Subject: Two-headed operating light for small theatres

Hello,

We equip small operating theatres and need a ceiling-mounted halogen operating light with two heads, so that one fills the shadows left by the other. Staff take a head by its rim, move it with one hand and let go. It has to stay there. We expect to sell 200 a year. It is a middle-priced product: hospitals compare quotes, but they also expect long service.

Ceilings are 2.7 m high. Our fitters set four M12 anchors on a 160 mm circle, at the angles on your template. Two switched 230 V, 50 Hz supplies with earth, one for each head, come through inside that circle. The light must be class I. Our customers stock the 24 V, 150 W halogen bulb with G6.35 base, so please use it. It must be changed without opening the lit face.

What we need from each head:
- at least 80,000 lux, 1 m away, in a field about 200 mm across
- no more than 650 mm wide, including whatever holds it
- reach of at least 950 mm from the centre of the mount, and 700 mm of height travel
- facing straight down at any height, and at least 1.9 m above the floor when raised
- at least 270° of turn at every upright joint, without winding up the cables
- no more than 50 N to move it up or down, and 25 N sideways

The whole light may weigh 30 kg. The suspension must carry four times the weight of the heads. Where an arm hinges, it must not trap fingers. One technician must be able to take a head off without the arm jumping. Everything is wiped with disinfectant daily.

The maker is a small metal workshop working in tube, bar and spun sheet. It cannot pay for dies or moulds at this volume, and it welds by hand in simple fixtures.

Regards

The designer's answer:

## What the brief asks of the arms

I estimate a head at 3.7 kg, and 4.6 kg with its yoke. Four times the head's weight means its own plus 110 N at the rim. With the yoke, 155 N hangs on each arm. I take this with the arm level, where the lever is within 1 % of its longest.

Each head has five movements: swing at the column, swivel at a drop tube, lift, roll and tilt. The upper swing arm is 385 mm between axes, the lower one 320 mm. The lifting arm is 396 mm long, and the yoke adds 344 mm at 22° below it. Reach is 385 + 396 + 344 cos 22° = 1,100 mm for the upper head, and 65 mm less, 1,035 mm, for the lower one.

The tilt axis lies 714 mm from the lift pivot. Moving from 20° up to 60° down gives 810 mm of height. Facing down then needs tilt angles from 2° to 82°, so I allow −30° to 130°.

## Choices weighed

| Question | Taken | Rejected, and why |
|---|---|---|
| Carrying the head's weight | Spring inside the arm | Counterweight: 4.6 kg × 707 / 300 mm = 10.8 kg a side, which takes a 27 kg light far over 30 kg |
| Keeping the head level | Tilt joint with friction | Parallelogram arm: a second long rod and more pivots, for a movement the tilt joint already gives |
| Current through the joints | Leads with slack, and stops | Slip rings: contacts for 6.25 A at every upright joint, though only 270° is asked |
| Size of head | 508 mm rim | 602 mm would just fit the width limit with this yoke, but has 1.4 times the area, with more weight to balance |
| Two arms | One above the other, the lower swing arm 65 mm shorter | Equal arms: one set of pieces, but they block each other at the column |

## One spindle for both arms

A hollow 30 mm spindle hangs in the down tube. Two hubs turn on it, each on two plain bushes 65 mm apart between centres. Acetal thrust washers pass the weight to an end screw.

With both loaded heads on one side, they alone put 155 N × (1.1 + 1.035) m = 331 N m on it. At the hole for the upper stop screw the section modulus is about 2,040 mm³, so the stress is about 160 MPa. The cross screws' two holes leave about 1,750 mm³, so up to 190 MPa. I take quenched and tempered 42CrMo4, about 750 MPa proof stress, for margin at the tapped holes.

In the other members:
- Swing tube, 20 × 40 × 2: 166 N m over 2,090 mm³, 79 MPa.
- Drop tube: 155 × 0.715 = 111 N m over 2,420 mm³, 46 MPa. Its stop screw stands at 90° to the arm, near the neutral axis.
- Arm tube, 32 × 2: 57 N m at the adjusting window, over about 765 mm³, 75 MPa.
- Wrist pin: 52 N m over 993 mm³, 52 MPa.

## Balancing the lift

The arm hinges 29 mm below its own axis. A link from the elbow draws a crosshead and pull rod as the arm is lowered, and a nut on the rod squeezes the spring.

At level the spring is 59 mm shorter than free. At about 20 N/mm that is 1,180 N, and 1,180 N × 29 mm = 34 N m. The head and yoke need 45 N × 0.707 m = 32 N m, and the arm's own weight takes the rest. I estimate the mismatch at 2.5 N m at most over the lift.

Friction covers that. Disc springs press two phenolic washers with 940 N: 2 × 0.3 × 940 N × 9.1 mm = 5.1 N m.

Two round guards fill the fork down to the lower stop and pass its floor with 1 mm of room. Guards that ended level with the elbow would leave the fork open underneath when the arm is lowered. Arc slots in them carry the end stops. A lock pin, parked in the socket, goes through socket and guards to hold the arm level while a head is off.

## Turning without winding up the leads

At swing and swivel, the head of a screw in the shaft meets a land in the housing after 310°. The leads roll in a chamber inside each hub, and three loose turns in the drop tube pay out length as the arm is lowered. Three brass pads a joint, pressed with 110 N each, stop drift.

## Light round a surgeon's head

The reflector is an ellipse with the filament at one focus, 112 mm behind the rim face. The other focus is 1,080 mm in front. Every zone of the wide mouth therefore lights the middle of the field. A stippled window spreads the spot, and a cup hides the bulb from direct view.

A glass cylinder round the bulb takes out heat. Air enters behind the rim and leaves under the rear cap. Bulb, holder and thermostat sit on a carrier that draws out through the back.

The 24 V supplies lie on the ceiling plate, which takes their heat; that their bases stay below 80 °C is to be tested. Arms and heads carry only 24 V.

## Pieces for 200 lights a year

| Pieces | Material | Process, and what it asks |
|---|---|---|
| Ceiling plate; elbow guards | S235; S355 | Laser-cut; threads and fits cut afterwards |
| Down tube, swing tubes in two lengths | S235 | Turned; sawn and coped; weldable |
| Hubs, sleeves, elbows | S355 | Turned, milled; hub and sleeve seats cut after welding |
| Spindle, link, pivot pin | 42CrMo4 | Turned; link laser-cut and reamed |
| Drop tube, arm tube, wrist pin | Stainless 304 | Turned or sawn |
| Arm socket | 6061-T6 | Milled from bar, with round inside corners; a die would not pay |
| Yoke, dome bosses | 6061-T6 | Mitred or turned, then welded |
| Dome; reflector; rim, canopy, rear cap | 5052; 1050; 3003 | Spun; open shapes, holes drilled afterwards |
| Lamp hub, glare cup, bulb carrier | 6061-T6 | Turned and drilled |
| Crosshead, adjusting nut, brake pads | Brass | Turned |
| Trunnion, tilt pin | Stainless 303 | Turned, with milled flats |
| Caps, thrust washers | Acetal | Turned or cut; no moulds |
| Spring | Spring steel | Coiled, ends ground |

Bought parts include the bushes, disc springs, fasteners, power supplies, fused terminals, thermostats, lamp holders, bulbs and glass cylinders.

## Order of assembly

1. Weld and finish the mount, arms, yokes and domes.
2. Fit the electrical parts to the plate, then canopy and spindle.
3. Build each spring with crosshead, rod and nut as a cartridge. Put it into the socket, slide the arm tube over it and screw both in.
4. Put the fork over the elbow, with the spring caged and the link slack, and fit the pins.
5. Stack the hubs and thrust washers, and lock the end screw.
6. Hang the drop tubes, then the finished heads. Fit the keeper keys and brakes, and set the springs.

## Against the brief

- **Illuminance and field:** to be tested; I estimate 115,000 lux at 1 m.
- **Width:** met, 556 mm over the pivot caps.
- **Reach and height travel:** met; 1,100 mm with the upper arm, 1,035 mm with the lower one, and 810 mm of travel.
- **Facing down at any height:** met.
- **Raised height:** met; the lower head's rim is 2.2 m above the floor.
- **Turn:** met at the swivels, 310°, with the other arm clear. Met at the column, 310°, with both arms pointing straight out, the upper one raised and the lower one at least 20° below level. The upper drop tube passes through the lower arm's level, so equal arms would block each other. With 385 − 320 = 65 mm between axes, the lower sleeve, 50 mm wide at the cap, passes inside the upper one, 48 mm wide, with 65 − 25 − 24 = 16 mm of room. The lower arm passes 18 mm under the upper one's guards. In other positions the arms can still stop each other; the buyer has yet to say whether theatres can work so. The shorter arm costs a second length of tube.
- **Force up and down:** to be tested; estimated at 34 N. The guards' arc slots end the lift at 60° down, where the lever is 267 mm: (5.1 + 2.5) N m needs 28 N there, and other drag adds about 6 N. At 70° down the lever would be only 148 mm and the force about 61 N. Easing the pivot nut lowers it and costs holding friction.
- **Sideways force:** to be tested; estimated at 12 N.
- **Staying put:** to be tested; lift friction is twice the estimated mismatch.
- **Weight:** to be tested; estimated at 27 kg.
- **Four times the heads' weight:** the sums above stay under 40 % of proof stress (304: about 200 MPa, S235: 235 MPa), but the arms' own weight must be added; welds, socket and ceiling plate are to be tested.
- **Fingers:** to be tested at the lift hinge; not yet met where the arms pass each other. The guards leave 1 mm. They reach 70° below the pivot's level, and the lower edge of the fork's floor stops at 60 + 8 = 68°, so the fork stays filled underneath. The 16 mm between the sleeves and 18 mm under the guards, where the arms pass each other, are less than the 25 mm that ISO 13854 asks for a finger: the lower swing arm must shrink to 310 mm (26 mm of room, 1,025 mm of reach) and its drop tube grow by 10 mm.
- **Taking a head off:** met, with the lock pin; 34 N m / 47 mm puts 720 N on an M6 screw good for several kN.
- **Bulb change:** met, from behind, with five screws.
- **Mount and supplies:** met by layout.
- **Class I earth:** met by layout. Each supply's earth has its own terminal on the plate, which is bonded to the canopy. Earth continuity is to be tested on each light.
- **Disinfectant:** not yet met. The window is closed and the sleeves and tilt pivots are capped, but the lift hinge and the air gap behind the rim are open: each needs a shield that can be wiped, not in the model yet. The buyer must name the disinfectants, as some craze the polycarbonate window.
- **No dies or moulds:** met.
- **Long service:** not shown. The spring works between about 960 and 1,600 N, 580 to 960 MPa in the wire; its fatigue life must be worked out, and leads, pads and friction washers cycled.
- **Price:** not costed; quotes are still to be asked for.

One more trade-off: a single large reflector leaves only about a quarter of its light behind a surgeon's head, by estimate. The second head has to fill that shadow.

design.py (build123d, millimetres) builds the pieces and their assembly, and ends with product, the parts list, where each made piece names the folder of its shop programs. Its other words: bodies: what moves as one, the first standing still; joins: how the copies of a body hold; joints: a tree, each at 0 in the pose drawn; stops: copies that meet at the end of a range; loops: pins that close a linkage; springs: their two ends; cables: drawn only; order: each copy with the way it comes from, and how far; show: about six seconds of the product at work; stands: false if it is held, hung or bolted down; mounted: what a wall, door or bench holds; yearly: how many are made in a year; spec: the ratings, loads, sizes and flows of such a product. Part 1 of 3:

FILE: design.py
"""Twin-dome halogen operating light on spring-balanced ceiling arms."""
from math import asin, atan2, copysign, cos, degrees, hypot, radians, sin, sqrt, tan
from typing import NamedTuple

from build123d import *


# Ceiling mount; z = 0 is the ceiling
CEILING = 840.1  # above the lower head's rim, which is the lowest point
PLATE_D, PLATE_T, SPIGOT_D = 210, 8, 40
ANCHOR_D, ANCHOR_R, ANCHOR_ANGLES = 13.5, 80, (65, 115, 245, 295)  # for M12 anchors on PCD 160
SUPPLY_X, SUPPLY_W, SUPPLY_L, SUPPLY_H, SUPPLY_BOARD, SUPPLY_HOLES = 51, 50.8, 76.2, 32, 5.6, (44.5, 69.9)  # the 3 x 2 inch standard
SUPPLY_BASE_W = 46  # the supply's baseplate lies on the ceiling plate with thermal paste, clear of the down tube's weld
BLOCK_Y, BLOCK_H, ENTRY_Y, EARTH_X, EARTH_GAP, STUD_R, STUD_ANGLE, TOOTHED_T = 56, 14, 76, 90, 12, 108, 135, 0.8
SHEET = 1.2
CANOPY_R, CANOPY_BAND, CANOPY_SLOPE, BOWL_R, CANOPY_H = 120, 15, 7.5, 96, 72
COLLAR_D, COLLAR_H = 68, 8
COLUMN_D, COLUMN_L, CROSS_Z, CROSS_ANGLE, CROSS_SINK = 56, 128, -117, -62, 15.4  # the screws lie flush, so that the canopy slides down over them
SUNK_HEAD = 13.44  # ISO 10642 M6
COLUMN_BORE, COLUMN_LEAD_Z, SPINDLE_TOP, SPINDLE_BORE = 28, -48, -68, 14
COLUMN_FLATS, FLATS_Z = 44, -42  # room for the power supplies
END_D, END_T, END_BOSS_D, END_H = 54, 9, 36, 13
END_THREAD, END_THREAD_L, END_LOCK_R = 16, 22, 11.5

# Swivels: a shaft in two bushes, three sprung brake pads, and a screw whose head meets a land in the housing
SHAFT_D, SEAT_D, WAIST_D, BUSH_L, PLAY, FLOAT, HUB_FLOAT = 30, 34, 31, 15, 0.05, 0.5, 1
SWING, RECESS_H, RECESS_CORNER, STOP_HEAD_D, STOP_SEAT_R = 155, 12, 2, 10, 14
BRAKE_HEAD_D, BRAKE_HEAD = 14, 3
BRAKE_D, BRAKE_L, HUB_BRAKE_L, BRAKE_KEY, BRAKE_ROOM, PAD_D, PAD_L = 10, 8.5, 12.5, 4, 6, 6, 5  # a hollow M10 x 1 screw carries spring and pad
STACK_H = 2.1  # six discs in series, 2.7 free: 110 N on each pad
LEAD_HOLE, LEAD_BUSH_D, LEAD_PLUG_D, LEAD_PLUG_L, CAP_SPIGOT = 7, 9, 9, 22, 6
HUB_L, THRUST_T, HUB_BRAKES = 92, 3, ((90, -34), (-90, -34), (-90, -71))
CHAMBER_Z, CHAMBER_H, SPINDLE_LEAD_Z, HUB_LEAD_Z = -53, 22, -60, -49  # the leads roll in a loop here
ACCESS_D, ACCESS_ANGLE = 20, 55  # the leads are caught and their loop is laid through this window, once the hub is on
SWING_L, SHORT_SWING_L, SWING_Z, SWING_W, SWING_H, SWING_WALL, SWING_CORNER = 385, 320, -63, 20, 40, 2, 3  # the lower arm is the short one, and passes inside the upper drop tube
SLEEVE_D, SLEEVE_L, SLEEVE_TOP, SLEEVE_CAP_D, SLEEVE_CAP_T, SLEEVE_BRAKES = 48, 125, -35, 50, 4, ((65, -80), (-65, -80), (-30, -50))
WELL_D, WELL_H, SLEEVE_LEAD_Z, DROP_TOP, DROP_BORE, DROP_STOP_ANGLE = 44, 28, -15, -19.5, 16, 90
RING_Z, RING_GROOVE_D, RING_GROOVE_W = -24, 28.6, 1.6  # groove for retaining ring DIN 471 30

# Spring arm; x runs along the arm from the drop tube's axis. Spring, rod and crosshead are packed with grease.
TUBE_D, TUBE_WALL, DROP, ARM_L, WRIST_ANGLE = 32, 2, 260, 396, 22
ELBOW_D, ELBOW_TOP, ELBOW_BOTTOM = 40, 30, -41
ELBOW_RECESS, SPINE_W, SPINE_TOP, SPINE_X, SPINE_FOOT, SPINE_CORNER = 4, 7, 20, -17, ((-17, -11), (-1, -24)), 6.5
LEAD_WAY_W, LEAD_WAY_X, LEAD_WAY_H = 6, 5, 4  # a groove under the elbow's collar lets the leads pass over the link at the top stop
SLACK_R, SLACK_TOP, SLACK_PITCH, SLACK_TURNS = 5.5, -135, 27, 3  # a coil in the drop tube pays out lead as the arm is lowered
GUARD_R, GUARD_T, GUARD_GAP = 57, 8, 1  # two sectors about the pivot fill the fork down to the lower stop, so that no gap closes on a finger
SOCKET_W, SOCKET_ROUND, NOSE_X, HEEL_X = 38, 12, 132, 50  # the round nose is a square with large radii
CHEEK_TOP, CHEEK_SLOPE, LIP_X, LIP_ANGLE, LIP_REACH, FORK_TOP, FORK_CORNER = 9, 65, 43, 45, 23, 1, 8
PIVOT_X, PIVOT_Z, PIVOT_D, PIVOT_SEAT, ANCHOR_X, LINK_PORT, TUBE_X = 8, -29, 10, 12, -8, 28.5, 69
PIVOT_PIN_L, PIVOT_SHOULDER, PIVOT_HEAD_D, PIVOT_HEAD, PIVOT_KEY = 55, 37, 18, 3, 5
DISCS, DISC_T, TILT_DISC_T, DISC_CONE = 3, 1, 0.7, 0.28  # in series; free cones 0.5 and 0.55 give 940 N at the lift, 440 N at the tilt
LIFT_UP, LIFT_DOWN, LIFT_STOP_X, LIFT_STOP_D, LIFT_SLOT_W = 20, 60, 20, 6, 6.6  # a screw in each cheek runs in an arc slot of the guards
LOCK_X, LOCK_Z, LOCK_HOLE, PARK_X, PARK_Z, PARK_SINK = 52, -13, 6.5, 76, -22, 1.5  # the lock pin, moved from its spot-faced park, holds the arm level while the head is off
LINK_L, LINK_T, LINK_W, LINK_EYE, LINK_SEAT, LINK_PIN_D, LINK_PIN_L, LINK_KNEE = 103, 6, 8, 16, 10, 8, 22, (32, 5)  # cranked to pass the pivot
SLIDER_D, SHANK_D, CROSS_BACK, CROSS_FRONT, CROSS_BOSS, CROSS_SLOT, CROSS_SLOT_W = 27.7, 15.5, 8, 13.5, 25, 11.5, 6.4
SEAT_X, SEAT_L, ROD_D, ROD_L, ROD_THREADS = 120, 11, 12, 250, (13, 75)  # M12 x 1; 1 degree over the top stop the crosshead meets the seat and cages the spring
ADJUSTER_L, ADJUSTER_SHANK, ADJUSTER_THREAD, ADJUSTER_HOLE_Z = 12, 50, 18, 6  # the shank reaches the rod while the spring is still slack
WINDOW_L, WINDOW_W, COVER_L, COVER_T, COVER_R, COVER_WRAP = 30, 16, 36, 0.5, 15.8, 240
SPRING_D, SPRING_WIRE, SPRING_COILS, SPRING_FITTED, SPRING_FREE = 26.5, 5, 32, 218, 277
FRICTION_D, FRICTION_T = 24, 1

# Yoke; x runs along the roll axis from the end of the arm tube
WRIST_D, WRIST_FLANGE = 44, 10
ROLL_D, ROLL_SEAT, ROLL_BORE, ROLL_BUSH_L, ROLL_BRAKE_X, ROLL_SWING = 22, 24, 10, 8, 24, 150
KEEPER_X, KEEPER_T, KEEPER_CHORD, KEEPER_GROOVE_D, KEEPER_GROOVE_W = 31, 3, 6, 17, 3.4  # a bronze key in the wrist pin's groove carries the yoke
KEEPER_SLEEVE_D, KEEPER_SLEEVE_X, KEEPER_SLEEVE_L = 47, 11, 26  # it shuts the key in
YOKE_W, YOKE_H, YOKE_WALL, YOKE_CORNER, MITRE = 20, 30, 3, 1, 22.5
BACK_X, BACK_Y, LEG_Y, TILT_X, PLUG_D = 52, 118, 260, 344, 12
EYE_D, EYE_L, EYE_Y, PIVOT_CAP_D, PIVOT_CAP_T, PIVOT_CAP_DISH, BOSS_D = 42, 25, 247, 44, 6, 22, 44
EYE_FLOOR, EYE_WELL, EYE_SEAT, EYE_LEAD_Z, BOSS_FLOOR, BOSS_BORE = 6, 31, 14, 14, 14, 37
TILT_D, TILT_THREAD, TILT_PIN_IN, TILT_PIN_OUT, TILT_FLATS, TILT_WASHER_T = 12, 10, 12, 24, 6.5, 2  # the braked side, which also locates the head
TRUNNION_BORE, TRUNNION_HEAD, TRUNNION_HEX = 6, 4, 16  # the side of the leads floats by 1 each way
TILT_MID, TILT_SWING, FACE_STOCK = 50, 80, 0.5  # eyes and bosses are faced after welding
STOP_PIN_D, STOP_PIN_L, STOP_PIN_IN, STOP_R, NOTCH_CORNER, NOTCH_H = 4, 12, 7.5, 16, 2.5, 4.4  # roll and tilt stops

# Head; z = 0 is the face of the rim
RIM_R, LIP_R, RIM_H, RIM_SCREW_Z, RIM_SCREWS = 254, 238, 26, 15, 6
DOME_H, DOME_T, DOME_FLANK, TILT_Z = 204, 1.5, ((82, 202.5), (180.8, 119.8), (240.7, 26)), 95
CAP_R, CAP_BOTTOM, PILLAR_L = 80, 208, 30
WINDOW_D, WINDOW_T, SEAL_W, SEAL_T, SEAL_LIP, SEAL_GAP, RIM_GAP = 502, 2, 6, 4, 1.4, 2.9, 1  # the pane has 3.6 of room to grow, and the seal's soft lip centres it
REFLECTOR_T, CROWN_HOLE_R, CROWN_ANGLE = 0.8, 62, 43
FILAMENT_Z, FOCUS = 112, 1080  # the filament lies behind the rim, the far focus before it
CROWN_D, CROWN_T, PILLAR_R, GROMMET_R = 114, 12, 50, 67
FILTER_D, FILTER_WALL, FILTER_L, FILTER_RECESS, GASKET_T, GASKET_GAP, CUP_FLANGE, CUP_H = 90, 3, 110, 5, 3.5, 2.5, 4, 12
# Air comes in behind the rim, rises through cup, filter and lamp hub, and leaves under the rear cap. The cup's holes are too deep for direct light.
VENT_R, VENTS, CUP_VENT_D, VENT_D, INLET_Z = 35.5, 12, 7, 10, 14
CARRIER_D, CARRIER_BORE, CARRIER_FLANGE_D, CARRIER_FLANGE, CARRIER_SCREW_R, THERMOSTAT_R = 30, 8, 56, 5, 22, 20
CLIP_T, CLIP_REACH, CLIP_R = 1.6, 8, 3
HOLDER_Z, HOLDER_H, HOLDER_SCREW_R, BULB_PINS = 137, 10, 9.5, 6.35  # base G6.35

PITCH = {3: 0.5, 4: 0.7, 5: 0.8, 6: 1, 10: 1, 12: 1.5, 16: 1.5}
TIGHT, RELIEF = 0.03, 2  # on the seats of dowel pins; the groove that ends a thread of pitch 1
UPPER_HUB = -COLUMN_L - HUB_FLOAT
LOWER_HUB = UPPER_HUB - HUB_L - THRUST_T
SPINDLE_END = LOWER_HUB - HUB_L - THRUST_T
BOWL_TOP = -CANOPY_BAND - (CANOPY_R - SHEET - BOWL_R) * tan(radians(CANOPY_SLOPE))
DROP_SHOULDER, DROP_END, DROP_STOP_Z = -SLEEVE_L - FLOAT, -DROP + ELBOW_TOP - ELBOW_RECESS, RECESS_H / 2 - SLEEVE_L
TONGUE_W = SPINE_W + 2 * GUARD_T
FORK_W, FORK_R, CHEEK_R = TONGUE_W + 2 * FRICTION_T, GUARD_R + GUARD_GAP, PIVOT_Z - ELBOW_BOTTOM
CROSS_X = ANCHOR_X + LINK_L
ROD_X, SPRING_X = CROSS_X + CROSS_BOSS - ROD_THREADS[0] + 1, SEAT_X + SEAT_L
ADJUSTER_X = SPRING_X + SPRING_FITTED
WINDOW_X = ADJUSTER_X + ADJUSTER_HOLE_Z
ROLL_HUB_X, ROLL_HUB_END = WRIST_FLANGE + FLOAT, BACK_X - YOKE_W / 2
KEEPER_GROOVE_X, KEEPER_SLOT_W = KEEPER_X + (KEEPER_T - KEEPER_GROOVE_W) / 2, KEEPER_T + 0.2  # the key bears on the groove's outer wall
KNEE_X = BACK_X + LEG_Y - BACK_Y
DIAGONAL_L, LEG_L = (LEG_Y - BACK_Y) * sqrt(2), TILT_X - KNEE_X
BOSS_Y, TILT_JOURNAL = EYE_Y - FRICTION_T, EYE_FLOOR + 2 * FRICTION_T
SKIRT_R = RIM_R - SHEET - RIM_GAP
WINDOW_Z = SHEET + SEAL_GAP
MOUTH_Z = WINDOW_Z + WINDOW_T
CROWN_TOP = DOME_H - DOME_T
CROWN_Z = CROWN_TOP - CROWN_T
FILTER_BORE, FILTER_Z = FILTER_D - 2 * FILTER_WALL, CROWN_Z + FILTER_RECESS - GASKET_GAP - FILTER_L
CUP_TOP = FILTER_Z - GASKET_GAP + FILTER_RECESS
CARRIER_L, CARRIER_TOP = CROWN_TOP - HOLDER_Z - HOLDER_H, CROWN_TOP + CARRIER_FLANGE


def polar(r, angle, z=0):
    return (r * cos(radians(angle)), r * sin(radians(angle)), z)


# The dome's outside at the height of the tilt axis, and the bosses' slanted seat on it
FLANK = Edge.make_three_point_arc(*DOME_FLANK)
BOSS_LEAN = degrees(asin((TILT_Z - FLANK.arc_center.Y) / (FLANK.radius + DOME_T)))
DOME_AT_BOSS = FLANK.arc_center.X + (FLANK.radius + DOME_T) * cos(radians(BOSS_LEAN))
BOSS_SEAT = BOSS_Y - DOME_AT_BOSS + 0.75
BOSS_L = round(BOSS_SEAT + BOSS_D / 2 * tan(radians(BOSS_LEAN)) + 2)


class Pose(NamedTuple):
    """One arm and head. Angles in plan: home is the middle of the hub's range."""

    name: str
    hub_top: float
    home: float
    swing_angle: float
    arm_angle: float
    roll: float
    tilt: float
    near: int
    swing_l: int


SIDES = [Pose("left", UPPER_HUB, 180, 145, 215, 25, 14, 1, SWING_L), Pose("right", LOWER_HUB, 0, 35, -34, -25, 14, -1, SHORT_SWING_L)]


class Drilled(NamedTuple):
    """A jig-drilled hole; kind is "plain", "tap" or "ream", and sink the diameter of its countersink."""

    at: tuple
    along: tuple
    d: float
    depth: float
    kind: str = "plain"
    sink: float = 0


def radial(outside, angle, z, d, depth, kind="plain", sink=0):
    return Drilled(polar(outside / 2, angle, z), polar(-1, angle), d, depth, kind, sink)


def axial(r, angle, z, d, depth, kind="plain", way=-1):
    return Drilled(polar(r, angle, z), (0, 0, way), d, depth, kind)


THIRDS = (0, 120, 240)
RIM_ANGLES = [90 + k * 360 / RIM_SCREWS for k in range(RIM_SCREWS)]
SUPPLY_SCREWS = [(SUPPLY_X + i * SUPPLY_HOLES[0] / 2, j * SUPPLY_HOLES[1] / 2) for i in (-1, 1) for j in (-1, 1)]
PLATE_HOLES = [Drilled((k * x, k * y, 0), (0, 0, -1), d, PLATE_T + 2, "tap") for k in (-1, 1) for d, places in ((3, SUPPLY_SCREWS), (4, ((0, BLOCK_Y), (EARTH_X, 0)))) for x, y in places]
PLATE_HOLES += [Drilled((EARTH_X, -EARTH_GAP, 0), (0, 0, -1), 4, PLATE_T + 2, "tap")]
STUD_Z = BOWL_TOP + (STUD_R - BOWL_R) * tan(radians(CANOPY_SLOPE)) - SHEET / cos(radians(CANOPY_SLOPE))
STUD_HOLE = Drilled(polar(STUD_R, STUD_ANGLE, STUD_Z), polar(-sin(radians(CANOPY_SLOPE)), STUD_ANGLE, cos(radians(CANOPY_SLOPE))), 4.2, 4)
COLUMN_HOLES = [h for k in (0, 180) for h in (radial(COLUMN_D, k + 90, COLUMN_LEAD_Z, 12, 18, "tap"), radial(COLUMN_D, CROSS_ANGLE + k, CROSS_Z, 6.2, 18, sink=CROSS_SINK))]
COLLAR_HOLES = [radial(COLLAR_D, 90, -COLLAR_H / 2, 4, 8, "tap")]
SPINDLE_HOLES = [radial(SHAFT_D, CROSS_ANGLE + k, CROSS_Z, 6, 11, "tap") for k in (0, 180)]
SPINDLE_HOLES += [radial(SHAFT_D, s.home, s.hub_top + SPINDLE_LEAD_Z, LEAD_HOLE, 12, sink=LEAD_BUSH_D + 4) for s in SIDES]
SPINDLE_STOPS = [radial(2 * STOP_SEAT_R, s.home, s.hub_top - RECESS_H / 2, 6, 10, "tap") for s in SIDES]
END_HOLES = [axial(END_LOCK_R, 90, -END_H, 4, END_H + 2, "tap", 1), *(radial(END_D, a, -END_T / 2, 4, 5) for a in (45, 135))]
HUB_HOLES = [radial(COLUMN_D, 0, HUB_LEAD_Z, LEAD_HOLE, 10), radial(COLUMN_D, ACCESS_ANGLE, CHAMBER_Z, ACCESS_D, 10), *(radial(COLUMN_D, *at, BRAKE_D, 16, "tap") for at in HUB_BRAKES)]
SLEEVE_HOLES = [radial(SLEEVE_D, 180, SLEEVE_LEAD_Z, LEAD_HOLE, 7), *(radial(SLEEVE_D, *at, BRAKE_D, 12, "tap") for at in SLEEVE_BRAKES)]
DROP_STOPS = [radial(2 * STOP_SEAT_R, DROP_STOP_ANGLE, DROP_STOP_Z, 6, 10, "tap")]
GUARD_HOLES = [Drilled((x, z, GUARD_T), (0, 0, -1), d, GUARD_T + 4, "ream") for x, z, d in ((PIVOT_X, PIVOT_Z, PIVOT_SEAT), (ANCHOR_X, 0, LINK_PIN_D - TIGHT))]
SOCKET_HOLES = [Drilled((x, SOCKET_W / 2, z), (0, -1, 0), d, SOCKET_W + 2) for x, z, d in ((PIVOT_X, PIVOT_Z, PIVOT_D), (SEAT_X + SEAT_L / 2, 0, 5.2), (LOCK_X, LOCK_Z, LOCK_HOLE))]
SOCKET_TAPS = [Drilled((LIFT_STOP_X, k * SOCKET_W / 2, 0), (0, -k, 0), LIFT_STOP_D, 9, "tap") for k in (-1, 1)]
PARK_HOLE = Drilled((PARK_X, SOCKET_W / 2 - PARK_SINK, PARK_Z), (0, -1, 0), LOCK_HOLE, 24 - PARK_SINK)
SOCKET_TAPS += [PARK_HOLE, Drilled((PARK_X, -SOCKET_W / 2, PARK_Z), (0, 1, 0), 6, 16, "tap")]
LINK_HOLES = [Drilled((x, 0, LINK_T / 2), (0, 0, -1), LINK_SEAT, LINK_T + 4, "ream") for x in (0, LINK_L)]
CROSSHEAD_HOLES = [radial(SLIDER_D, 90, 0, LINK_PIN_D - TIGHT, SLIDER_D + 4, "ream")]
SEAT_HOLES = [radial(SLIDER_D, a, SEAT_L / 2, 5, 8, "tap") for a in (90, 270)]
ADJUSTER_HOLES = [radial(SLIDER_D, 45 * k, ADJUSTER_HOLE_Z, 4, 5) for k in range(8)]
ARM_HOLES = [Drilled((SEAT_X + SEAT_L / 2, k * TUBE_D / 2, 0), (0, -k, 0), 5.2, 5) for k in (-1, 1)]
WRIST_HOLES = [axial(STOP_R, 0, WRIST_FLANGE, STOP_PIN_D - TIGHT, STOP_PIN_IN + 0.5, "ream")]
ROLL_HUB_HOLES = [radial(WRIST_D, a, ROLL_BRAKE_X, d, 13, "tap") for a, d in ((0, BRAKE_D), (90, 4))]
KEEPER_HOLES = [radial(KEEPER_SLEEVE_D, a, ROLL_BRAKE_X, d, 4) for a, d in ((0, BRAKE_D + 0.5), (90, 4.5))]
BACK_HOLES = [Drilled((BACK_Y, k * YOKE_W / 2, 0), (0, -k, 0), d, 8) for k, d in ((1, LEAD_HOLE), (-1, PLUG_D))]
EYE_HOLES = [radial(EYE_D, 180, EYE_LEAD_Z, LEAD_HOLE, 9)]
BOSS_HOLES = [axial(STOP_R, 270 - TILT_MID, 0, STOP_PIN_D - TIGHT, STOP_PIN_IN + 1.5, "ream"), axial(0, 0, 0, TILT_THREAD, BOSS_FLOOR + 2, "tap")]
PILLAR_HOLES = [axial(PILLAR_R, a, DOME_H, 4.5, 4) for a in THIRDS]
BOSS_MARKS = [Drilled((0, k * DOME_AT_BOSS, TILT_Z), (0, *polar(-1, 90 + k * (BOSS_LEAN - 90))[:2]), 8, 5) for k in (1, -1)]  # the welding jig centres the bosses on these
GROMMET_HOLES = [axial(GROMMET_R, 90, DOME_H, 8, 5), BOSS_MARKS[0]]
DOME_HOLES = PILLAR_HOLES + GROMMET_HOLES[:1] + BOSS_MARKS + [axial(GROMMET_R, a, DOME_H, VENT_D, 5) for a in range(135, 450, 45)]
DOME_HOLES += [radial(2 * SKIRT_R, a + k, z, d, 4) for a in RIM_ANGLES for k, z, d in ((0, RIM_SCREW_Z, 2.2), (15, INLET_Z, VENT_D), (45, INLET_Z, VENT_D))]
RIM_HOLES = [radial(2 * RIM_R, a, RIM_SCREW_Z, 3.2, 4) for a in RIM_ANGLES]
CAP_HOLES = [axial(PILLAR_R, a, DOME_H + PILLAR_L + SHEET, 4.5, 4) for a in THIRDS]
CROWN_HOLES = [axial(r, a, CROWN_T, d, CROWN_T + 2, "tap") for a in THIRDS for r, a, d in ((PILLAR_R, a, 4), (PILLAR_R, a + 60, 3))]

CROWN_HOLES += [axial(CARRIER_SCREW_R, a, CROWN_T, 4, CROWN_T, "tap") for a in (90, 270)]
CROWN_HOLES += [axial(VENT_R, (k + 0.5) * 360 / VENTS, CROWN_T, VENT_D, CROWN_T) for k in range(VENTS)]
CUP_HOLES = [axial(PILLAR_R, a + 60, 0, 3.4, CUP_FLANGE + 2) for a in THIRDS] + [axial(VENT_R, k * 360 / VENTS, -FILTER_RECESS, CUP_VENT_D, CUP_H) for k in range(VENTS)]
CARRIER_HOLES = [axial(THERMOSTAT_R, a, CARRIER_FLANGE, 4, 7, "tap") for a in (0, 180)]
CARRIER_HOLES += [h for a in (90, 270) for h in (axial(CARRIER_SCREW_R, a, CARRIER_FLANGE, 4.5, 8), axial(HOLDER_SCREW_R, a, -CARRIER_L, 3, 8, "tap", 1))]

FROM_BASE = (Align.CENTER, Align.CENTER, Align.MIN)

def section(*corners, edge=0.5):
    """The half section of a turned piece from (diameter, z) corners, anticlockwise. Outside corners are chamfered by edge, or by a third value."""
    points = [Vector(c[0] / 2, c[1]) for c in corners]
    outline = []
    for k, p in enumerate(points):
        back, on = (points[k - 1] - p).normalized(), (points[(k + 1) % len(points)] - p).normalized()
        size = corners[k][2] if len(corners[k]) > 2 else edge
        outline += [p + back * size, p + on * size] if size and p.X and on.cross(back).Z > 0.9 else [p]
    with BuildSketch(Plane.XZ) as half:
        Polygon(*outline, align=None)
    return half.sketch


def ring(bore, outside, z0, z1, edge=0.5):
    return section((bore, z0), (outside, z0), (outside, z1), (bore, z1), edge=edge)


def groove(d, floor, z, width):
    """Corners of a groove, on the way up."""
    return (d, z - width / 2, 0), (floor, z - width / 2), (floor, z + width / 2), (d, z + width / 2, 0)


def cap_spigot(well):
    """Corners of a cap's spigot, on the way up to z = 0; it screws into the mouth of this well by hand, with a pitch of 1."""
    return (well - 4, -CAP_SPIGOT), (well + 1, -CAP_SPIGOT, 0.7), *relief(well + 1, 0, RELIEF, 0.8)


def cap_seat(well, mouth):
    """Corners of the thread for a cap, on the way down."""
    return (well + 1, mouth), (well + 1, mouth - CAP_SPIGOT - 1), (well, mouth - CAP_SPIGOT - 1, 0)


def spun(mandrel, thickness):
    """The half section of a spun sheet that lies outside its mandrel line, which runs from the middle to the mouth."""
    with BuildSketch(Plane.XZ) as half:
        add(Face(mandrel.offset_2d(thickness, side=Side.LEFT if (mandrel @ 0).Y > (mandrel @ 1).Y else Side.RIGHT)))
    return half.sketch


def drill(holes):
    for h in holes:
        with Locations(Plane(origin=Vector(h.at) - Vector(h.along) * 2, z_dir=h.along)):
            Cylinder(h.d / 2, h.depth + 2, align=FROM_BASE, mode=Mode.SUBTRACT)
            if h.kind == "tap":
                Cylinder((h.d - PITCH[h.d]) / 2, h.depth + 2 + 2 * PITCH[h.d], align=FROM_BASE, mode=Mode.SUBTRACT)
            if h.sink:
                Cone(h.sink / 2 + 2, 0, h.sink / 2 + 2, align=FROM_BASE, mode=Mode.SUBTRACT)


def spot_face(holes):
    for h in holes:
        with Locations(Plane(origin=h.at, z_dir=-Vector(h.along))):
            Cylinder(STOP_HEAD_D / 2 + 0.5, 3, align=FROM_BASE, mode=Mode.SUBTRACT)


def revolved(half, holes=(), spot_faced=()):
    with BuildPart() as piece:
        revolve(half, Axis.Z)
        spot_face(spot_faced)
        drill([*holes, *spot_faced])
    return piece.part


def keyed(half, top, key, depth):
    """A turned piece with a hexagon socket in its top."""
    with BuildPart() as pin:
        revolve(half, Axis.Z)
        with BuildSketch(Plane.XY.offset(top)):
            RegularPolygon(key / 2 + 0.03, 6, major_radius=False)
        extrude(amount=-depth, mode=Mode.SUBTRACT)
    return pin.part


def relief(d, shoulder, width, depth):
    """Corners of the groove at the end of a thread, on the way up to its shoulder."""
    return (d, shoulder - width, 0), (d - 2 * depth, shoulder - width), (d - 2 * depth, shoulder)


# Ceiling mount


def make_ceiling_plate():
    with BuildPart() as plate:
        with BuildSketch():
            Circle(PLATE_D / 2)
            Circle(SPIGOT_D / 2 + 0.25, mode=Mode.SUBTRACT)
            with Locations([polar(ANCHOR_R, a) for a in ANCHOR_ANGLES]):
                Circle(ANCHOR_D / 2, mode=Mode.SUBTRACT)
            with Locations((0, ENTRY_Y), (0, -ENTRY_Y)):
                Circle(PLUG_D / 2, mode=Mode.SUBTRACT)
        extrude(amount=-PLATE_T)
        drill(PLATE_HOLES)
    return plate.part


def down_tube_section():
    return section((SHAFT_D, -COLUMN_L), (COLUMN_D, -COLUMN_L), (COLUMN_D, -PLATE_T, 0), (SPIGOT_D, -PLATE_T), (SPIGOT_D, -2),
                   (COLUMN_BORE, -2), (COLUMN_BORE, SPINDLE_TOP + 2, 0), (SHAFT_D, SPINDLE_TOP + 2))


def make_down_tube():
    with BuildPart() as tube:
        revolve(down_tube_section(), Axis.Z)
        with Locations([(k * (COLUMN_FLATS + COLUMN_D) / 2, 0, FLATS_Z) for k in (-1, 1)]):
            Box(COLUMN_D, COLUMN_D, -FLATS_Z, align=FROM_BASE, mode=Mode.SUBTRACT)
        drill(COLUMN_HOLES)
    return tube.part


def canopy_line():
    floor, wall = SHEET - CANOPY_H, CANOPY_R - SHEET
    with BuildLine() as line:
        flat = Line((COLUMN_D / 2 + 0.5, floor), (COLLAR_D / 2 + 4, floor))
        bowl = RadiusArc(flat @ 1, (BOWL_R, BOWL_TOP), -66)
        Polyline(bowl @ 1, (wall, -CANOPY_BAND), (wall, 0))
        fillet(line.vertices().sort_by(Axis.Y)[1:-1].filter_by_position(Axis.X, COLLAR_D / 2, CANOPY_R), 6)
    return line.wire()


def make_canopy():
    return revolved(spun(canopy_line(), SHEET), [STUD_HOLE])


def make_canopy_collar():
    return revolved(ring(COLUMN_D + 0.5, COLLAR_D, -COLLAR_H, 0), COLLAR_HOLES)


def make_spindle():
    d, tapped, core = SHAFT_D - PLAY, SPINDLE_END + END_THREAD_L + 1, END_THREAD - PITCH[END_THREAD]
    return revolved(section((END_THREAD, SPINDLE_END, 0), (d, SPINDLE_END), (d, SPINDLE_TOP), (SPINDLE_BORE, SPINDLE_TOP), (SPINDLE_BORE, tapped + 4, 0),
                            (core, tapped + 4), (core, tapped, 0), (END_THREAD, tapped)), SPINDLE_HOLES, SPINDLE_STOPS)


def make_end_screw():
    neck = END_THREAD - 2.2
    return revolved(section((0, -END_H), (END_BOSS_D, -END_H, 1.5), (END_BOSS_D, -END_T), (END_D, -END_T, 1.2), (END_D, 0), (neck, 0), (neck, 3), (END_THREAD, 3, 0),
                            (END_THREAD, END_THREAD_L, 1), (0, END_THREAD_L)), END_HOLES)


def make_thrust_washer():
    return revolved(ring(SHAFT_D + 0.5, COLUMN_D, -THRUST_T, 0, edge=0))


# Swing arm


def stop_recess(inset=0):
    """The room in which the head of a stop screw swings about +x; the land that is left stops it both ways."""
    apex = Vector(-(STOP_HEAD_D / 2 - inset) / sin(radians(SWING)), 0)
    with BuildSketch() as room:
        Circle(WELL_D / 2 - inset)
        Polygon(apex, apex + polar(WELL_D, SWING), apex + polar(WELL_D, -SWING), align=None, mode=Mode.SUBTRACT)
        if inset < RECESS_CORNER:
            fillet(room.vertices().group_by(Axis.X)[0], RECESS_CORNER - inset)
    return room.sketch


def hub_section():
    upper, lower = -RECESS_H - BUSH_L, BUSH_L - HUB_L
    return section((SEAT_D, -HUB_L), (COLUMN_D, -HUB_L), (COLUMN_D, 0), (SEAT_D, 0, 0), (SEAT_D, upper), (WAIST_D, upper, 0),
                   *groove(WAIST_D, WELL_D, CHAMBER_Z, CHAMBER_H)[::-1], (WAIST_D, lower, 0), (SEAT_D, lower))


def make_hub():
    with BuildPart() as body:
        revolve(hub_section(), Axis.Z)
        extrude(stop_recess(), amount=RECESS_H, dir=(0, 0, -1), mode=Mode.SUBTRACT)
        drill(HUB_HOLES)
    return body.part


def swing_tube(length):
    with BuildPart() as tube:
        with BuildSketch(Plane.YZ):
            RectangleRounded(SWING_W, SWING_H, SWING_CORNER)
            offset(amount=-SWING_WALL, mode=Mode.SUBTRACT)
        extrude(amount=length)
        for x, d in ((0, COLUMN_D), (length, SLEEVE_D)):
            with Locations((x, 0, 0)):
                Cylinder(d / 2, SWING_H, mode=Mode.SUBTRACT)
    return tube.part


def make_swing_tube():
    return swing_tube(SWING_L)


def make_short_swing_tube():
    return swing_tube(SHORT_SWING_L)


def sleeve_section():
    upper, lower = -WELL_H - BUSH_L, RECESS_H + BUSH_L - SLEEVE_L
    return section((SEAT_D, -SLEEVE_L, 0), (SLEEVE_D, -SLEEVE_L), (SLEEVE_D, 0, 0.3), *cap_seat(WELL_D, 0), (WELL_D, -WELL_H), (SEAT_D, -WELL_H),
                   (SEAT_D, upper), (WAIST_D, upper, 0), (WAIST_D, lower, 0), (SEAT_D, lower))


def make_sleeve():
    with BuildPart() as body:
        revolve(sleeve_section(), Axis.Z)
        extrude(Pos(0, 0, -SLEEVE_L) * Rot(0, 0, DROP_STOP_ANGLE) * stop_recess(), amount=RECESS_H, dir=(0, 0, 1), mode=Mode.SUBTRACT)
        drill(SLEEVE_HOLES)
    return body.part


def make_sleeve_cap():
    return revolved(section((0, 0), (WELL_D - 4, 0), *cap_spigot(WELL_D), (SLEEVE_CAP_D, 0, 0), (SLEEVE_CAP_D, SLEEVE_CAP_T, 1), (0, SLEEVE_CAP_T)))


def brake_screw_section(length):
    room, floor = PAD_D + 0.2, BRAKE_ROOM - length
    return section((0, floor), (room, floor), (room, -length, 0), (BRAKE_D, -length, 0.7), *relief(BRAKE_D, 0, RELIEF, 0.7), (BRAKE_HEAD_D, 0, 0), (BRAKE_HEAD_D, BRAKE_HEAD, 1),
                   (BRAKE_KEY, BRAKE_HEAD, 0), (BRAKE_KEY, -0.5), (0, -0.5))


def make_brake_screw():
    return keyed(brake_screw_section(BRAKE_L), BRAKE_HEAD, BRAKE_KEY, BRAKE_HEAD - 0.5)


def make_hub_brake_screw():
    return keyed(brake_screw_section(HUB_BRAKE_L), BRAKE_HEAD, BRAKE_KEY, BRAKE_HEAD - 0.5)


def make_brake_pad():
    return revolved(ring(0, PAD_D, 0, PAD_L, edge=0))


# Spring arm


def make_drop_tube():
    d = SHAFT_D - PLAY
    return revolved(section((DROP_BORE, DROP_END, 0), (TUBE_D, DROP_END), (TUBE_D, DROP_SHOULDER, 0), (d, DROP_SHOULDER),
                            *groove(d, RING_GROOVE_D, RING_Z + RING_GROOVE_W / 2, RING_GROOVE_W), (d, DROP_TOP), (DROP_BORE, DROP_TOP)), spot_faced=DROP_STOPS)


def elbow_section():
    floor = ELBOW_TOP - ELBOW_RECESS
    return section((0, ELBOW_BOTTOM), (ELBOW_D, ELBOW_BOTTOM, 1), (ELBOW_D, ELBOW_TOP), (TUBE_D + 0.2, ELBOW_TOP, 0), (TUBE_D + 0.2, floor), (LEAD_HOLE, floor, 0),
                   (LEAD_HOLE, SPINE_TOP - 2), (0, SPINE_TOP - 2))


def link_room():
    """What is cut from the elbow's spine, seen from the side."""
    with BuildSketch() as room:
        Polygon((SPINE_X, SPINE_TOP), *SPINE_FOOT, (SPINE_FOOT[1][0], ELBOW_BOTTOM - 15), (ELBOW_D, ELBOW_BOTTOM - 15), (ELBOW_D, SPINE_TOP), align=None)
        fillet(room.vertices().group_by(Axis.X)[0], SPINE_CORNER)
    return room.sketch


def make_elbow():
    with BuildPart() as elbow:
        revolve(elbow_section(), Axis.Z)
        with Locations([(0, k * (SPINE_W + ELBOW_D) / 2, SPINE_TOP - 50) for k in (-1, 1)]):
            Box(ELBOW_D, ELBOW_D, 100, mode=Mode.SUBTRACT)
        extrude(Plane.XZ * link_room(), amount=SPINE_W, both=True, mode=Mode.SUBTRACT)
        with BuildSketch(Plane.XZ):
            Polygon((LEAD_WAY_X, SPINE_TOP), (ELBOW_D / 2, SPINE_TOP), (ELBOW_D / 2, SPINE_TOP + LEAD_WAY_H), align=None)
        extrude(amount=LEAD_WAY_W / 2, both=True, mode=Mode.SUBTRACT)
    return elbow.part


def guard_outline():
    stop = Vector(LIFT_STOP_X - PIVOT_X, -PIVOT_Z)
    level, play = degrees(atan2(stop.Y, stop.X)), degrees((LIFT_SLOT_W - LIFT_STOP_D) / 2 / stop.length)
    knee = PIVOT_X - CHEEK_R * tan(radians(LIFT_DOWN / 2))  # from here the lower edge lies along the socket's underside at the lower stop
    foot = (knee + 100 * cos(radians(LIFT_DOWN)), ELBOW_BOTTOM - 100 * sin(radians(LIFT_DOWN)))
    with BuildSketch() as side:
        with Locations((PIVOT_X, PIVOT_Z)):
            Circle(GUARD_R)
        Polygon((SPINE_X, 100), (SPINE_X, ELBOW_BOTTOM), (knee, ELBOW_BOTTOM), foot, (100, foot[1]), (100, 100), align=None, mode=Mode.INTERSECT)
        with Locations((ELBOW_D / 2 + 0.3, SPINE_TOP)):
            Rectangle(100, 100, align=(Align.MAX, Align.MIN), mode=Mode.SUBTRACT)
        fillet([v for v in side.vertices() if v.Y < ELBOW_BOTTOM + 1], 2)
        SlotArc(Edge.make_circle(stop.length, Plane((PIVOT_X, PIVOT_Z, 0)), level - LIFT_DOWN + play, level + LIFT_UP - play), LIFT_SLOT_W, mode=Mode.SUBTRACT)
        with Locations((LOCK_X, LOCK_Z)):
            Circle(LOCK_HOLE / 2, mode=Mode.SUBTRACT)
    return side.sketch


def make_elbow_guard():
    with BuildPart() as guard:
        extrude(guard_outline(), amount=GUARD_T, dir=(0, 0, 1))
        drill(GUARD_HOLES)
    return guard.part


def socket_outline():
    half, slope = SOCKET_W / 2, radians(CHEEK_SLOPE)
    back, step = PIVOT_X - CHEEK_R / tan(slope / 2), (LIP_X - half + CHEEK_TOP, CHEEK_TOP)
    shoulder = (back + (CHEEK_TOP - ELBOW_BOTTOM) / tan(slope), CHEEK_TOP)
    with BuildSketch() as side:
        Polygon((back, ELBOW_BOTTOM), (HEEL_X, ELBOW_BOTTOM), (NOSE_X, -half), (NOSE_X, half), (LIP_X, half), step, shoulder, align=None)
        for corner, radius in ((step, 9), (shoulder, 9), ((back, ELBOW_BOTTOM), CHEEK_R)):
            fillet(side.vertices().sort_by_distance((*corner, 0))[0], radius)
    return side.sketch


def belly_z(x):
    """The height of the socket's sloping underside."""
    return ELBOW_BOTTOM + (x - HEEL_X) * (-SOCKET_W / 2 - ELBOW_BOTTOM) / (NOSE_X - HEEL_X)


def make_arm_socket():
    half, ends = SOCKET_W / 2, (-20, NOSE_X + 10)
    with BuildPart() as socket:
        with BuildSketch(Plane.XZ):
            Polygon(*[(x, belly_z(x)) for x in ends], *[(x, half) for x in ends[::-1]], align=None)
        extrude(amount=half, both=True)
        fillet(socket.edges().filter_by(lambda e: e.length > NOSE_X), SOCKET_ROUND)
        extrude(Plane.XZ * socket_outline(), amount=SOCKET_W, both=True, mode=Mode.INTERSECT)
        for angle, low, high in ((0, -40, FORK_TOP - PIVOT_Z), (LIP_ANGLE, -LIP_REACH, 40)):  # the fork's two floors pass round the guards
            with BuildSketch(Pos(PIVOT_X, 0, PIVOT_Z) * Rot(0, -angle, 0) * Plane.YZ.offset(FORK_R).location):
                with Locations((0, (low + high) / 2)):
                    RectangleRounded(FORK_W, high - low, FORK_CORNER)
            extrude(amount=-100, mode=Mode.SUBTRACT)
        spot_face([PARK_HOLE])
        drill([Drilled((NOSE_X, 0, 0), (-1, 0, 0), d, NOSE_X - to) for d, to in ((TUBE_D + 0.1, TUBE_X), (LINK_PORT, LIP_X + 2))] + SOCKET_HOLES + SOCKET_TAPS)
    return socket.part


def pivot_pin_section():
    d, floor = PIVOT_D - PLAY, PIVOT_HEAD - 7
    return section((0, -PIVOT_PIN_L), (8, -PIVOT_PIN_L, 0.9), *relief(8, -PIVOT_SHOULDER, 2.5, 0.9), (d, -PIVOT_SHOULDER),
                   (d, 0), (PIVOT_HEAD_D, 0, 0), (PIVOT_HEAD_D, PIVOT_HEAD, 1), (PIVOT_KEY, PIVOT_HEAD, 0), (PIVOT_KEY, floor), (0, floor))


def make_pivot_pin():
    return keyed(pivot_pin_section(), PIVOT_HEAD, PIVOT_KEY, 4)


def make_friction_washer():
    return revolved(ring(TILT_D + 0.3, FRICTION_D, 0, FRICTION_T, edge=0))


def link_outline():
    with BuildSketch() as side:
        with BuildLine() as spine:
            FilletPolyline((0, 0), LINK_KNEE, (LINK_L, 0), radius=40)
        SlotArc(spine.wire(), LINK_W)
        with Locations((0, 0), (LINK_L, 0)):
            Circle(LINK_EYE / 2)
        fillet([v for x in (0, LINK_L) for v in side.vertices() if abs(hypot(v.X - x, v.Y) - LINK_EYE / 2) < 0.01 and abs(v.Y) > 1], 8)
    return side.sketch

def make_link():
    with BuildPart() as link:
        extrude(link_outline(), amount=LINK_T / 2, both=True)
        drill(LINK_HOLES)
    return link.part


def crosshead_section():
    tapped = CROSS_BOSS - ROD_THREADS[0] - 1
    return section((0, -CROSS_BACK), (SLIDER_D, -CROSS_BACK), (SLIDER_D, CROSS_FRONT), (SHANK_D, CROSS_FRONT), (SHANK_D, CROSS_BOSS), (ROD_D, CROSS_BOSS, 0), (ROD_D, tapped),
                   (ROD_D - 1, tapped, 0), (ROD_D - 1, tapped - 2), (0, tapped - 2))


def make_crosshead():
    with BuildPart() as head:
        revolve(crosshead_section(), Axis.Z)
        with Locations((0, 0, -CROSS_BACK)):
            Box(TUBE_D, CROSS_SLOT_W, CROSS_BACK + CROSS_SLOT, align=FROM_BASE, mode=Mode.SUBTRACT)
        drill(CROSSHEAD_HOLES)
    return head.part


def make_pull_rod():
    return revolved(section((LEAD_HOLE, 0), (ROD_D, 0, 0.7), (ROD_D, ROD_L, 0.7), (LEAD_HOLE, ROD_L)))


def make_spring_seat():
    return revolved(section((SHANK_D + 0.5, 0, 0), (SLIDER_D, 0), (SLIDER_D, SEAT_L), (SHANK_D + 0.5, SEAT_L, 0)), SEAT_HOLES)


def make_spring():
    return revolved(ring(SPRING_D - 2 * SPRING_WIRE, SPRING_D, 0, SPRING_FITTED, edge=0))

def make_adjusting_nut():  # the wrist pin stops it before its thread leaves the rod
    tapped = ADJUSTER_THREAD - ADJUSTER_SHANK
    return revolved(section((ROD_D, -ADJUSTER_SHANK, 0), (SHANK_D, -ADJUSTER_SHANK, 0.8), (SHANK_D, 0), (SLIDER_D, 0), (SLIDER_D, ADJUSTER_L), (ROD_D + 0.5, ADJUSTER_L, 0),
                            (ROD_D + 0.5, tapped), (ROD_D, tapped, 0)), ADJUSTER_HOLES)


def make_arm_tube():
    with BuildPart() as tube:
        with BuildSketch(Plane.YZ.offset(TUBE_X)):
            Circle(TUBE_D / 2)
            Circle(TUBE_D / 2 - TUBE_WALL, mode=Mode.SUBTRACT)
        extrude(amount=ARM_L)
        split(bisect_by=Plane((ARM_L, 0, 0), z_dir=(cos(radians(WRIST_ANGLE)), 0, -sin(radians(WRIST_ANGLE)))), keep=Keep.BOTTOM)
        with BuildSketch():  # window for turning the adjusting nut
            with Locations((WINDOW_X, 0)):
                SlotOverall(WINDOW_L, WINDOW_W)
        extrude(amount=TUBE_D, mode=Mode.SUBTRACT)
        drill(ARM_HOLES)
    return tube.part


def make_adjuster_cover():  # grips the tube and keeps fingers from the nut; it is slid aside to set the spring
    with BuildPart() as cover:
        with BuildSketch(Plane.XZ):
            with Locations((0, -COVER_R - COVER_T / 2)):
                Rectangle(COVER_L, COVER_T)
        revolve(axis=Axis.X, revolution_arc=COVER_WRAP)
    return cover.part


def make_wrist_pin():
    d, end = ROLL_D - PLAY, ROLL_HUB_END - FLOAT
    return revolved(section((ROLL_BORE, 0), (WRIST_D, 0), (WRIST_D, WRIST_FLANGE), (d, WRIST_FLANGE), *groove(d, KEEPER_GROOVE_D, KEEPER_GROOVE_X, KEEPER_GROOVE_W),
                            (d, end), (ROLL_BORE, end)), WRIST_HOLES)


# Yoke


def notch(swing):
    """An arc slot, open to the outside, whose ends stop a pin after so many degrees each way from +x."""
    angle = swing - degrees(asin((NOTCH_CORNER - STOP_PIN_D / 2) / STOP_R))
    with BuildSketch() as slot:
        with BuildLine():
            inner = CenterArc((0, 0), STOP_R, -angle, 2 * angle)
            outer = CenterArc((0, 0), WRIST_D / 2, -angle, 2 * angle)
            Line(inner @ 0, outer @ 0)
            Line(inner @ 1, outer @ 1)
        make_face()
        offset(amount=NOTCH_CORNER)
    return slot.sketch


def roll_hub_section():
    return ring(ROLL_SEAT, WRIST_D, ROLL_HUB_X, ROLL_HUB_END)


def make_yoke_hub():
    with BuildPart() as body:
        revolve(roll_hub_section(), Axis.Z)
        extrude(Pos(0, 0, ROLL_HUB_X) * notch(ROLL_SWING), amount=NOTCH_H, dir=(0, 0, 1), mode=Mode.SUBTRACT)
        with Locations((-KEEPER_CHORD, 0, KEEPER_X - KEEPER_T / 2)):
            Box(WRIST_D, WRIST_D, KEEPER_SLOT_W, align=(Align.MAX, Align.CENTER, Align.MIN), mode=Mode.SUBTRACT)
        drill(ROLL_HUB_HOLES)
    return body.part


def make_keeper_key():
    with BuildPart() as key:
        with BuildSketch():
            Circle(WRIST_D / 2)
            Circle(KEEPER_GROOVE_D / 2 + 0.3, mode=Mode.SUBTRACT)
            split(bisect_by=Plane.YZ.offset(-KEEPER_CHORD), keep=Keep.BOTTOM)
        extrude(amount=KEEPER_T)
    return key.part


def make_keeper_sleeve():
    return revolved(ring(WRIST_D + 0.3, KEEPER_SLEEVE_D, KEEPER_SLEEVE_X, KEEPER_SLEEVE_X + KEEPER_SLEEVE_L, 0.3), KEEPER_HOLES)


def yoke_tube(length, end_mitre):
    """A length of the yoke's tube along x, longer on its +y side."""
    with BuildPart() as tube:
        with BuildSketch(Plane.YZ.offset(-YOKE_W)):
            RectangleRounded(YOKE_W, YOKE_H, YOKE_CORNER)
            Rectangle(YOKE_W - 2 * YOKE_WALL, YOKE_H - 2 * YOKE_WALL, mode=Mode.SUBTRACT)
        extrude(amount=length + 2 * YOKE_W)
        split(bisect_by=Plane((0, 0, 0), z_dir=polar(1, MITRE)))
        split(bisect_by=Plane((length, 0, 0), z_dir=polar(-1, -end_mitre)))
    return tube.part


def make_yoke_back():
    with BuildPart() as back:
        add(yoke_tube(2 * BACK_Y, MITRE))
        drill(BACK_HOLES)
    return back.part


def make_yoke_diagonal():
    return yoke_tube(DIAGONAL_L, MITRE)


def make_yoke_leg():
    with BuildPart() as leg:
        add(yoke_tube(LEG_L, 0))
        drill([Drilled((LEG_L, YOKE_W / 2, 0), (0, -1, 0), EYE_D, YOKE_W)])
    return leg.part


def eye_section(stock=0):
    return section((EYE_SEAT, -stock, 0.5 + stock), (EYE_D, -stock, 0.5 + stock), (EYE_D, EYE_L), *cap_seat(EYE_WELL, EYE_L), (EYE_WELL, EYE_FLOOR), (EYE_SEAT, EYE_FLOOR))


def make_yoke_eye():
    with BuildPart() as eye:
        revolve(eye_section(), Axis.Z)
        extrude(notch(TILT_SWING), amount=NOTCH_H, dir=(0, 0, 1), mode=Mode.SUBTRACT)
        drill(EYE_HOLES)
    return eye.part


def tilt_stud():
    """Corners of the thread that screws into a boss, and of the shoulder that seats on it."""
    return (TILT_THREAD, -TILT_PIN_IN, 0.7), *relief(TILT_THREAD, 0, RELIEF, 0.7), (TILT_D - PLAY, 0, 0)


def tilt_pin_section():
    end = TILT_JOURNAL - 0.4
    return section((0, -TILT_PIN_IN), *tilt_stud(), (TILT_D - PLAY, end), (8, end), (8, TILT_PIN_OUT, 0.9), (0, TILT_PIN_OUT))


def make_tilt_pin():
    with BuildPart() as pin:
        revolve(tilt_pin_section(), Axis.Z)
        with Locations([(0, k * (TILT_FLATS + TILT_D) / 2, TILT_JOURNAL - 0.4) for k in (-1, 1)]):
            Box(TILT_D, TILT_D, TILT_PIN_OUT, align=FROM_BASE, mode=Mode.SUBTRACT)
    return pin.part


def make_tilt_washer():  # keyed to the pin's flats, so that springs and nut never slip
    with BuildPart() as washer:
        with BuildSketch() as hole:
            Circle(4.15)
            Rectangle(FRICTION_D, TILT_FLATS + 0.2, mode=Mode.INTERSECT)
        Cylinder(FRICTION_D / 2, TILT_WASHER_T, align=FROM_BASE)
        extrude(hole.sketch, amount=TILT_WASHER_T, mode=Mode.SUBTRACT)
    return washer.part


def trunnion_section():
    top, corners = TILT_JOURNAL + TRUNNION_HEAD, TRUNNION_HEX + 2
    return section((TRUNNION_BORE, -TILT_PIN_IN), *tilt_stud(), (TILT_D - PLAY, TILT_JOURNAL), (corners, TILT_JOURNAL, 0), (corners, top), (LEAD_HOLE, top, 0),
                   (LEAD_HOLE, top - 7), (TRUNNION_BORE, top - 7, 0))


def make_trunnion():
    with BuildPart() as pin:
        revolve(trunnion_section(), Axis.Z)
        with BuildSketch():
            RegularPolygon(TRUNNION_HEX / 2, 6, major_radius=False)
        extrude(amount=TILT_PIN_OUT, both=True, mode=Mode.INTERSECT)
    return pin.part


def make_pivot_cap():
    top = PIVOT_CAP_T
    return revolved(section((0, top - 3), (EYE_WELL - 4, top - 3), *cap_spigot(EYE_WELL),
                            (PIVOT_CAP_D, 0, 0), (PIVOT_CAP_D, top, 2), (PIVOT_CAP_DISH, top), (PIVOT_CAP_DISH, top - 1), (0, top - 1)))


# Head


def boss_section(stock=0):
    return section((BOSS_BORE, -BOSS_L, 0), (BOSS_D, -BOSS_L, 0), (BOSS_D, stock, 0.5 + stock), (0, stock), (0, -BOSS_FLOOR), (BOSS_BORE, -BOSS_FLOOR))


def make_dome_boss():
    with BuildPart() as boss:
        revolve(boss_section(), Axis.Z)
        split(bisect_by=Plane((0, 0, -BOSS_SEAT), z_dir=(sin(radians(BOSS_LEAN)), 0, cos(radians(BOSS_LEAN)))))
        drill(BOSS_HOLES)
    return boss.part


def dome_line():
    skirt = SKIRT_R - DOME_T
    with BuildLine() as line:
        Line((FILTER_BORE / 2, CROWN_TOP), DOME_FLANK[0])
        Spline(*[FLANK @ (k / 12) for k in range(13)])
        Polyline(DOME_FLANK[2], (skirt, RIM_H - 4), (skirt, MOUTH_Z + REFLECTOR_T))
        fillet(line.vertices().sort_by(Axis.Y)[1:3], 4)
        fillet(line.vertices().sort_by_distance((*DOME_FLANK[0], 0))[0], 20)
    return line.wire()


def make_dome():
    return revolved(spun(dome_line(), DOME_T), DOME_HOLES)


def reflector_points(steps=24):
    """An ellipse from crown to mouth: every zone sends the filament's light to the middle of the field, round a surgeon's head."""
    a, c = (hypot(LIP_R, FILAMENT_Z - MOUTH_Z) + hypot(LIP_R, FOCUS + MOUTH_Z)) / 2, (FILAMENT_Z + FOCUS) / 2
    first, last = radians(CROWN_ANGLE), atan2(LIP_R, MOUTH_Z - FILAMENT_Z)
    rays = [(angle, (a**2 - c**2) / (a + c * cos(angle))) for angle in (first + (last - first) * k / steps for k in range(steps + 1))]
    return [(ray * sin(angle), FILAMENT_Z + ray * cos(angle)) for angle, ray in rays]


def reflector_line():
    points = reflector_points()
    with BuildLine() as line:
        Line((CROWN_HOLE_R, points[0][1]), points[0])
        Spline(*points)
        Line(points[-1], (RIM_R - SHEET - 0.5, MOUTH_Z))
        fillet(line.vertices().sort_by(Axis.X)[1:3], 3)
    return line.wire()


def make_reflector():
    return revolved(spun(reflector_line(), REFLECTOR_T))


def make_window():  # stippled on the inside: it scatters 6 degrees (full width at half height), which makes an even field 200 across at 1 m
    return revolved(ring(0, WINDOW_D, 0, WINDOW_T, edge=0))


def rim_line():
    with BuildLine() as line:
        FilletPolyline((LIP_R, SHEET), (RIM_R - SHEET, SHEET), (RIM_R - SHEET, RIM_H), radius=3)
    return line.wire()


def make_rim():
    return revolved(spun(rim_line(), SHEET), RIM_HOLES)


def cap_line():
    with BuildLine() as line:
        FilletPolyline((0, DOME_H + PILLAR_L), (CAP_R - SHEET, DOME_H + PILLAR_L), (CAP_R - SHEET, CAP_BOTTOM), radius=7)
    return line.wire()


def make_rear_cap():
    return revolved(spun(cap_line(), SHEET), CAP_HOLES)


def lamp_hub_section():
    return section((CARRIER_D, FILTER_RECESS), (FILTER_D + 1, FILTER_RECESS), (FILTER_D + 1, 0), (CROWN_D, 0), (CROWN_D, CROWN_T), (CARRIER_D, CROWN_T))


def make_lamp_hub():
    return revolved(lamp_hub_section(), CROWN_HOLES)


def make_glare_cup():
    dish = 2 * VENT_R - CUP_VENT_D - 5
    return revolved(section((0, -CUP_H), (FILTER_D - 4, -CUP_H), (FILTER_D + 3, -FILTER_RECESS - 2), (FILTER_D + 3, -CUP_FLANGE), (CROWN_D, -CUP_FLANGE), (CROWN_D, 0),
                            (FILTER_D + 1, 0), (FILTER_D + 1, -FILTER_RECESS), (dish, -FILTER_RECESS), (dish, 2 - CUP_H), (0, 2 - CUP_H)), CUP_HOLES)


def make_bulb_carrier():
    d = CARRIER_D - 0.1
    return revolved(section((CARRIER_BORE, -CARRIER_L, 0), (d, -CARRIER_L), (d, 0), (CARRIER_FLANGE_D, 0), (CARRIER_FLANGE_D, CARRIER_FLANGE), (CARRIER_BORE, CARRIER_FLANGE)), CARRIER_HOLES)
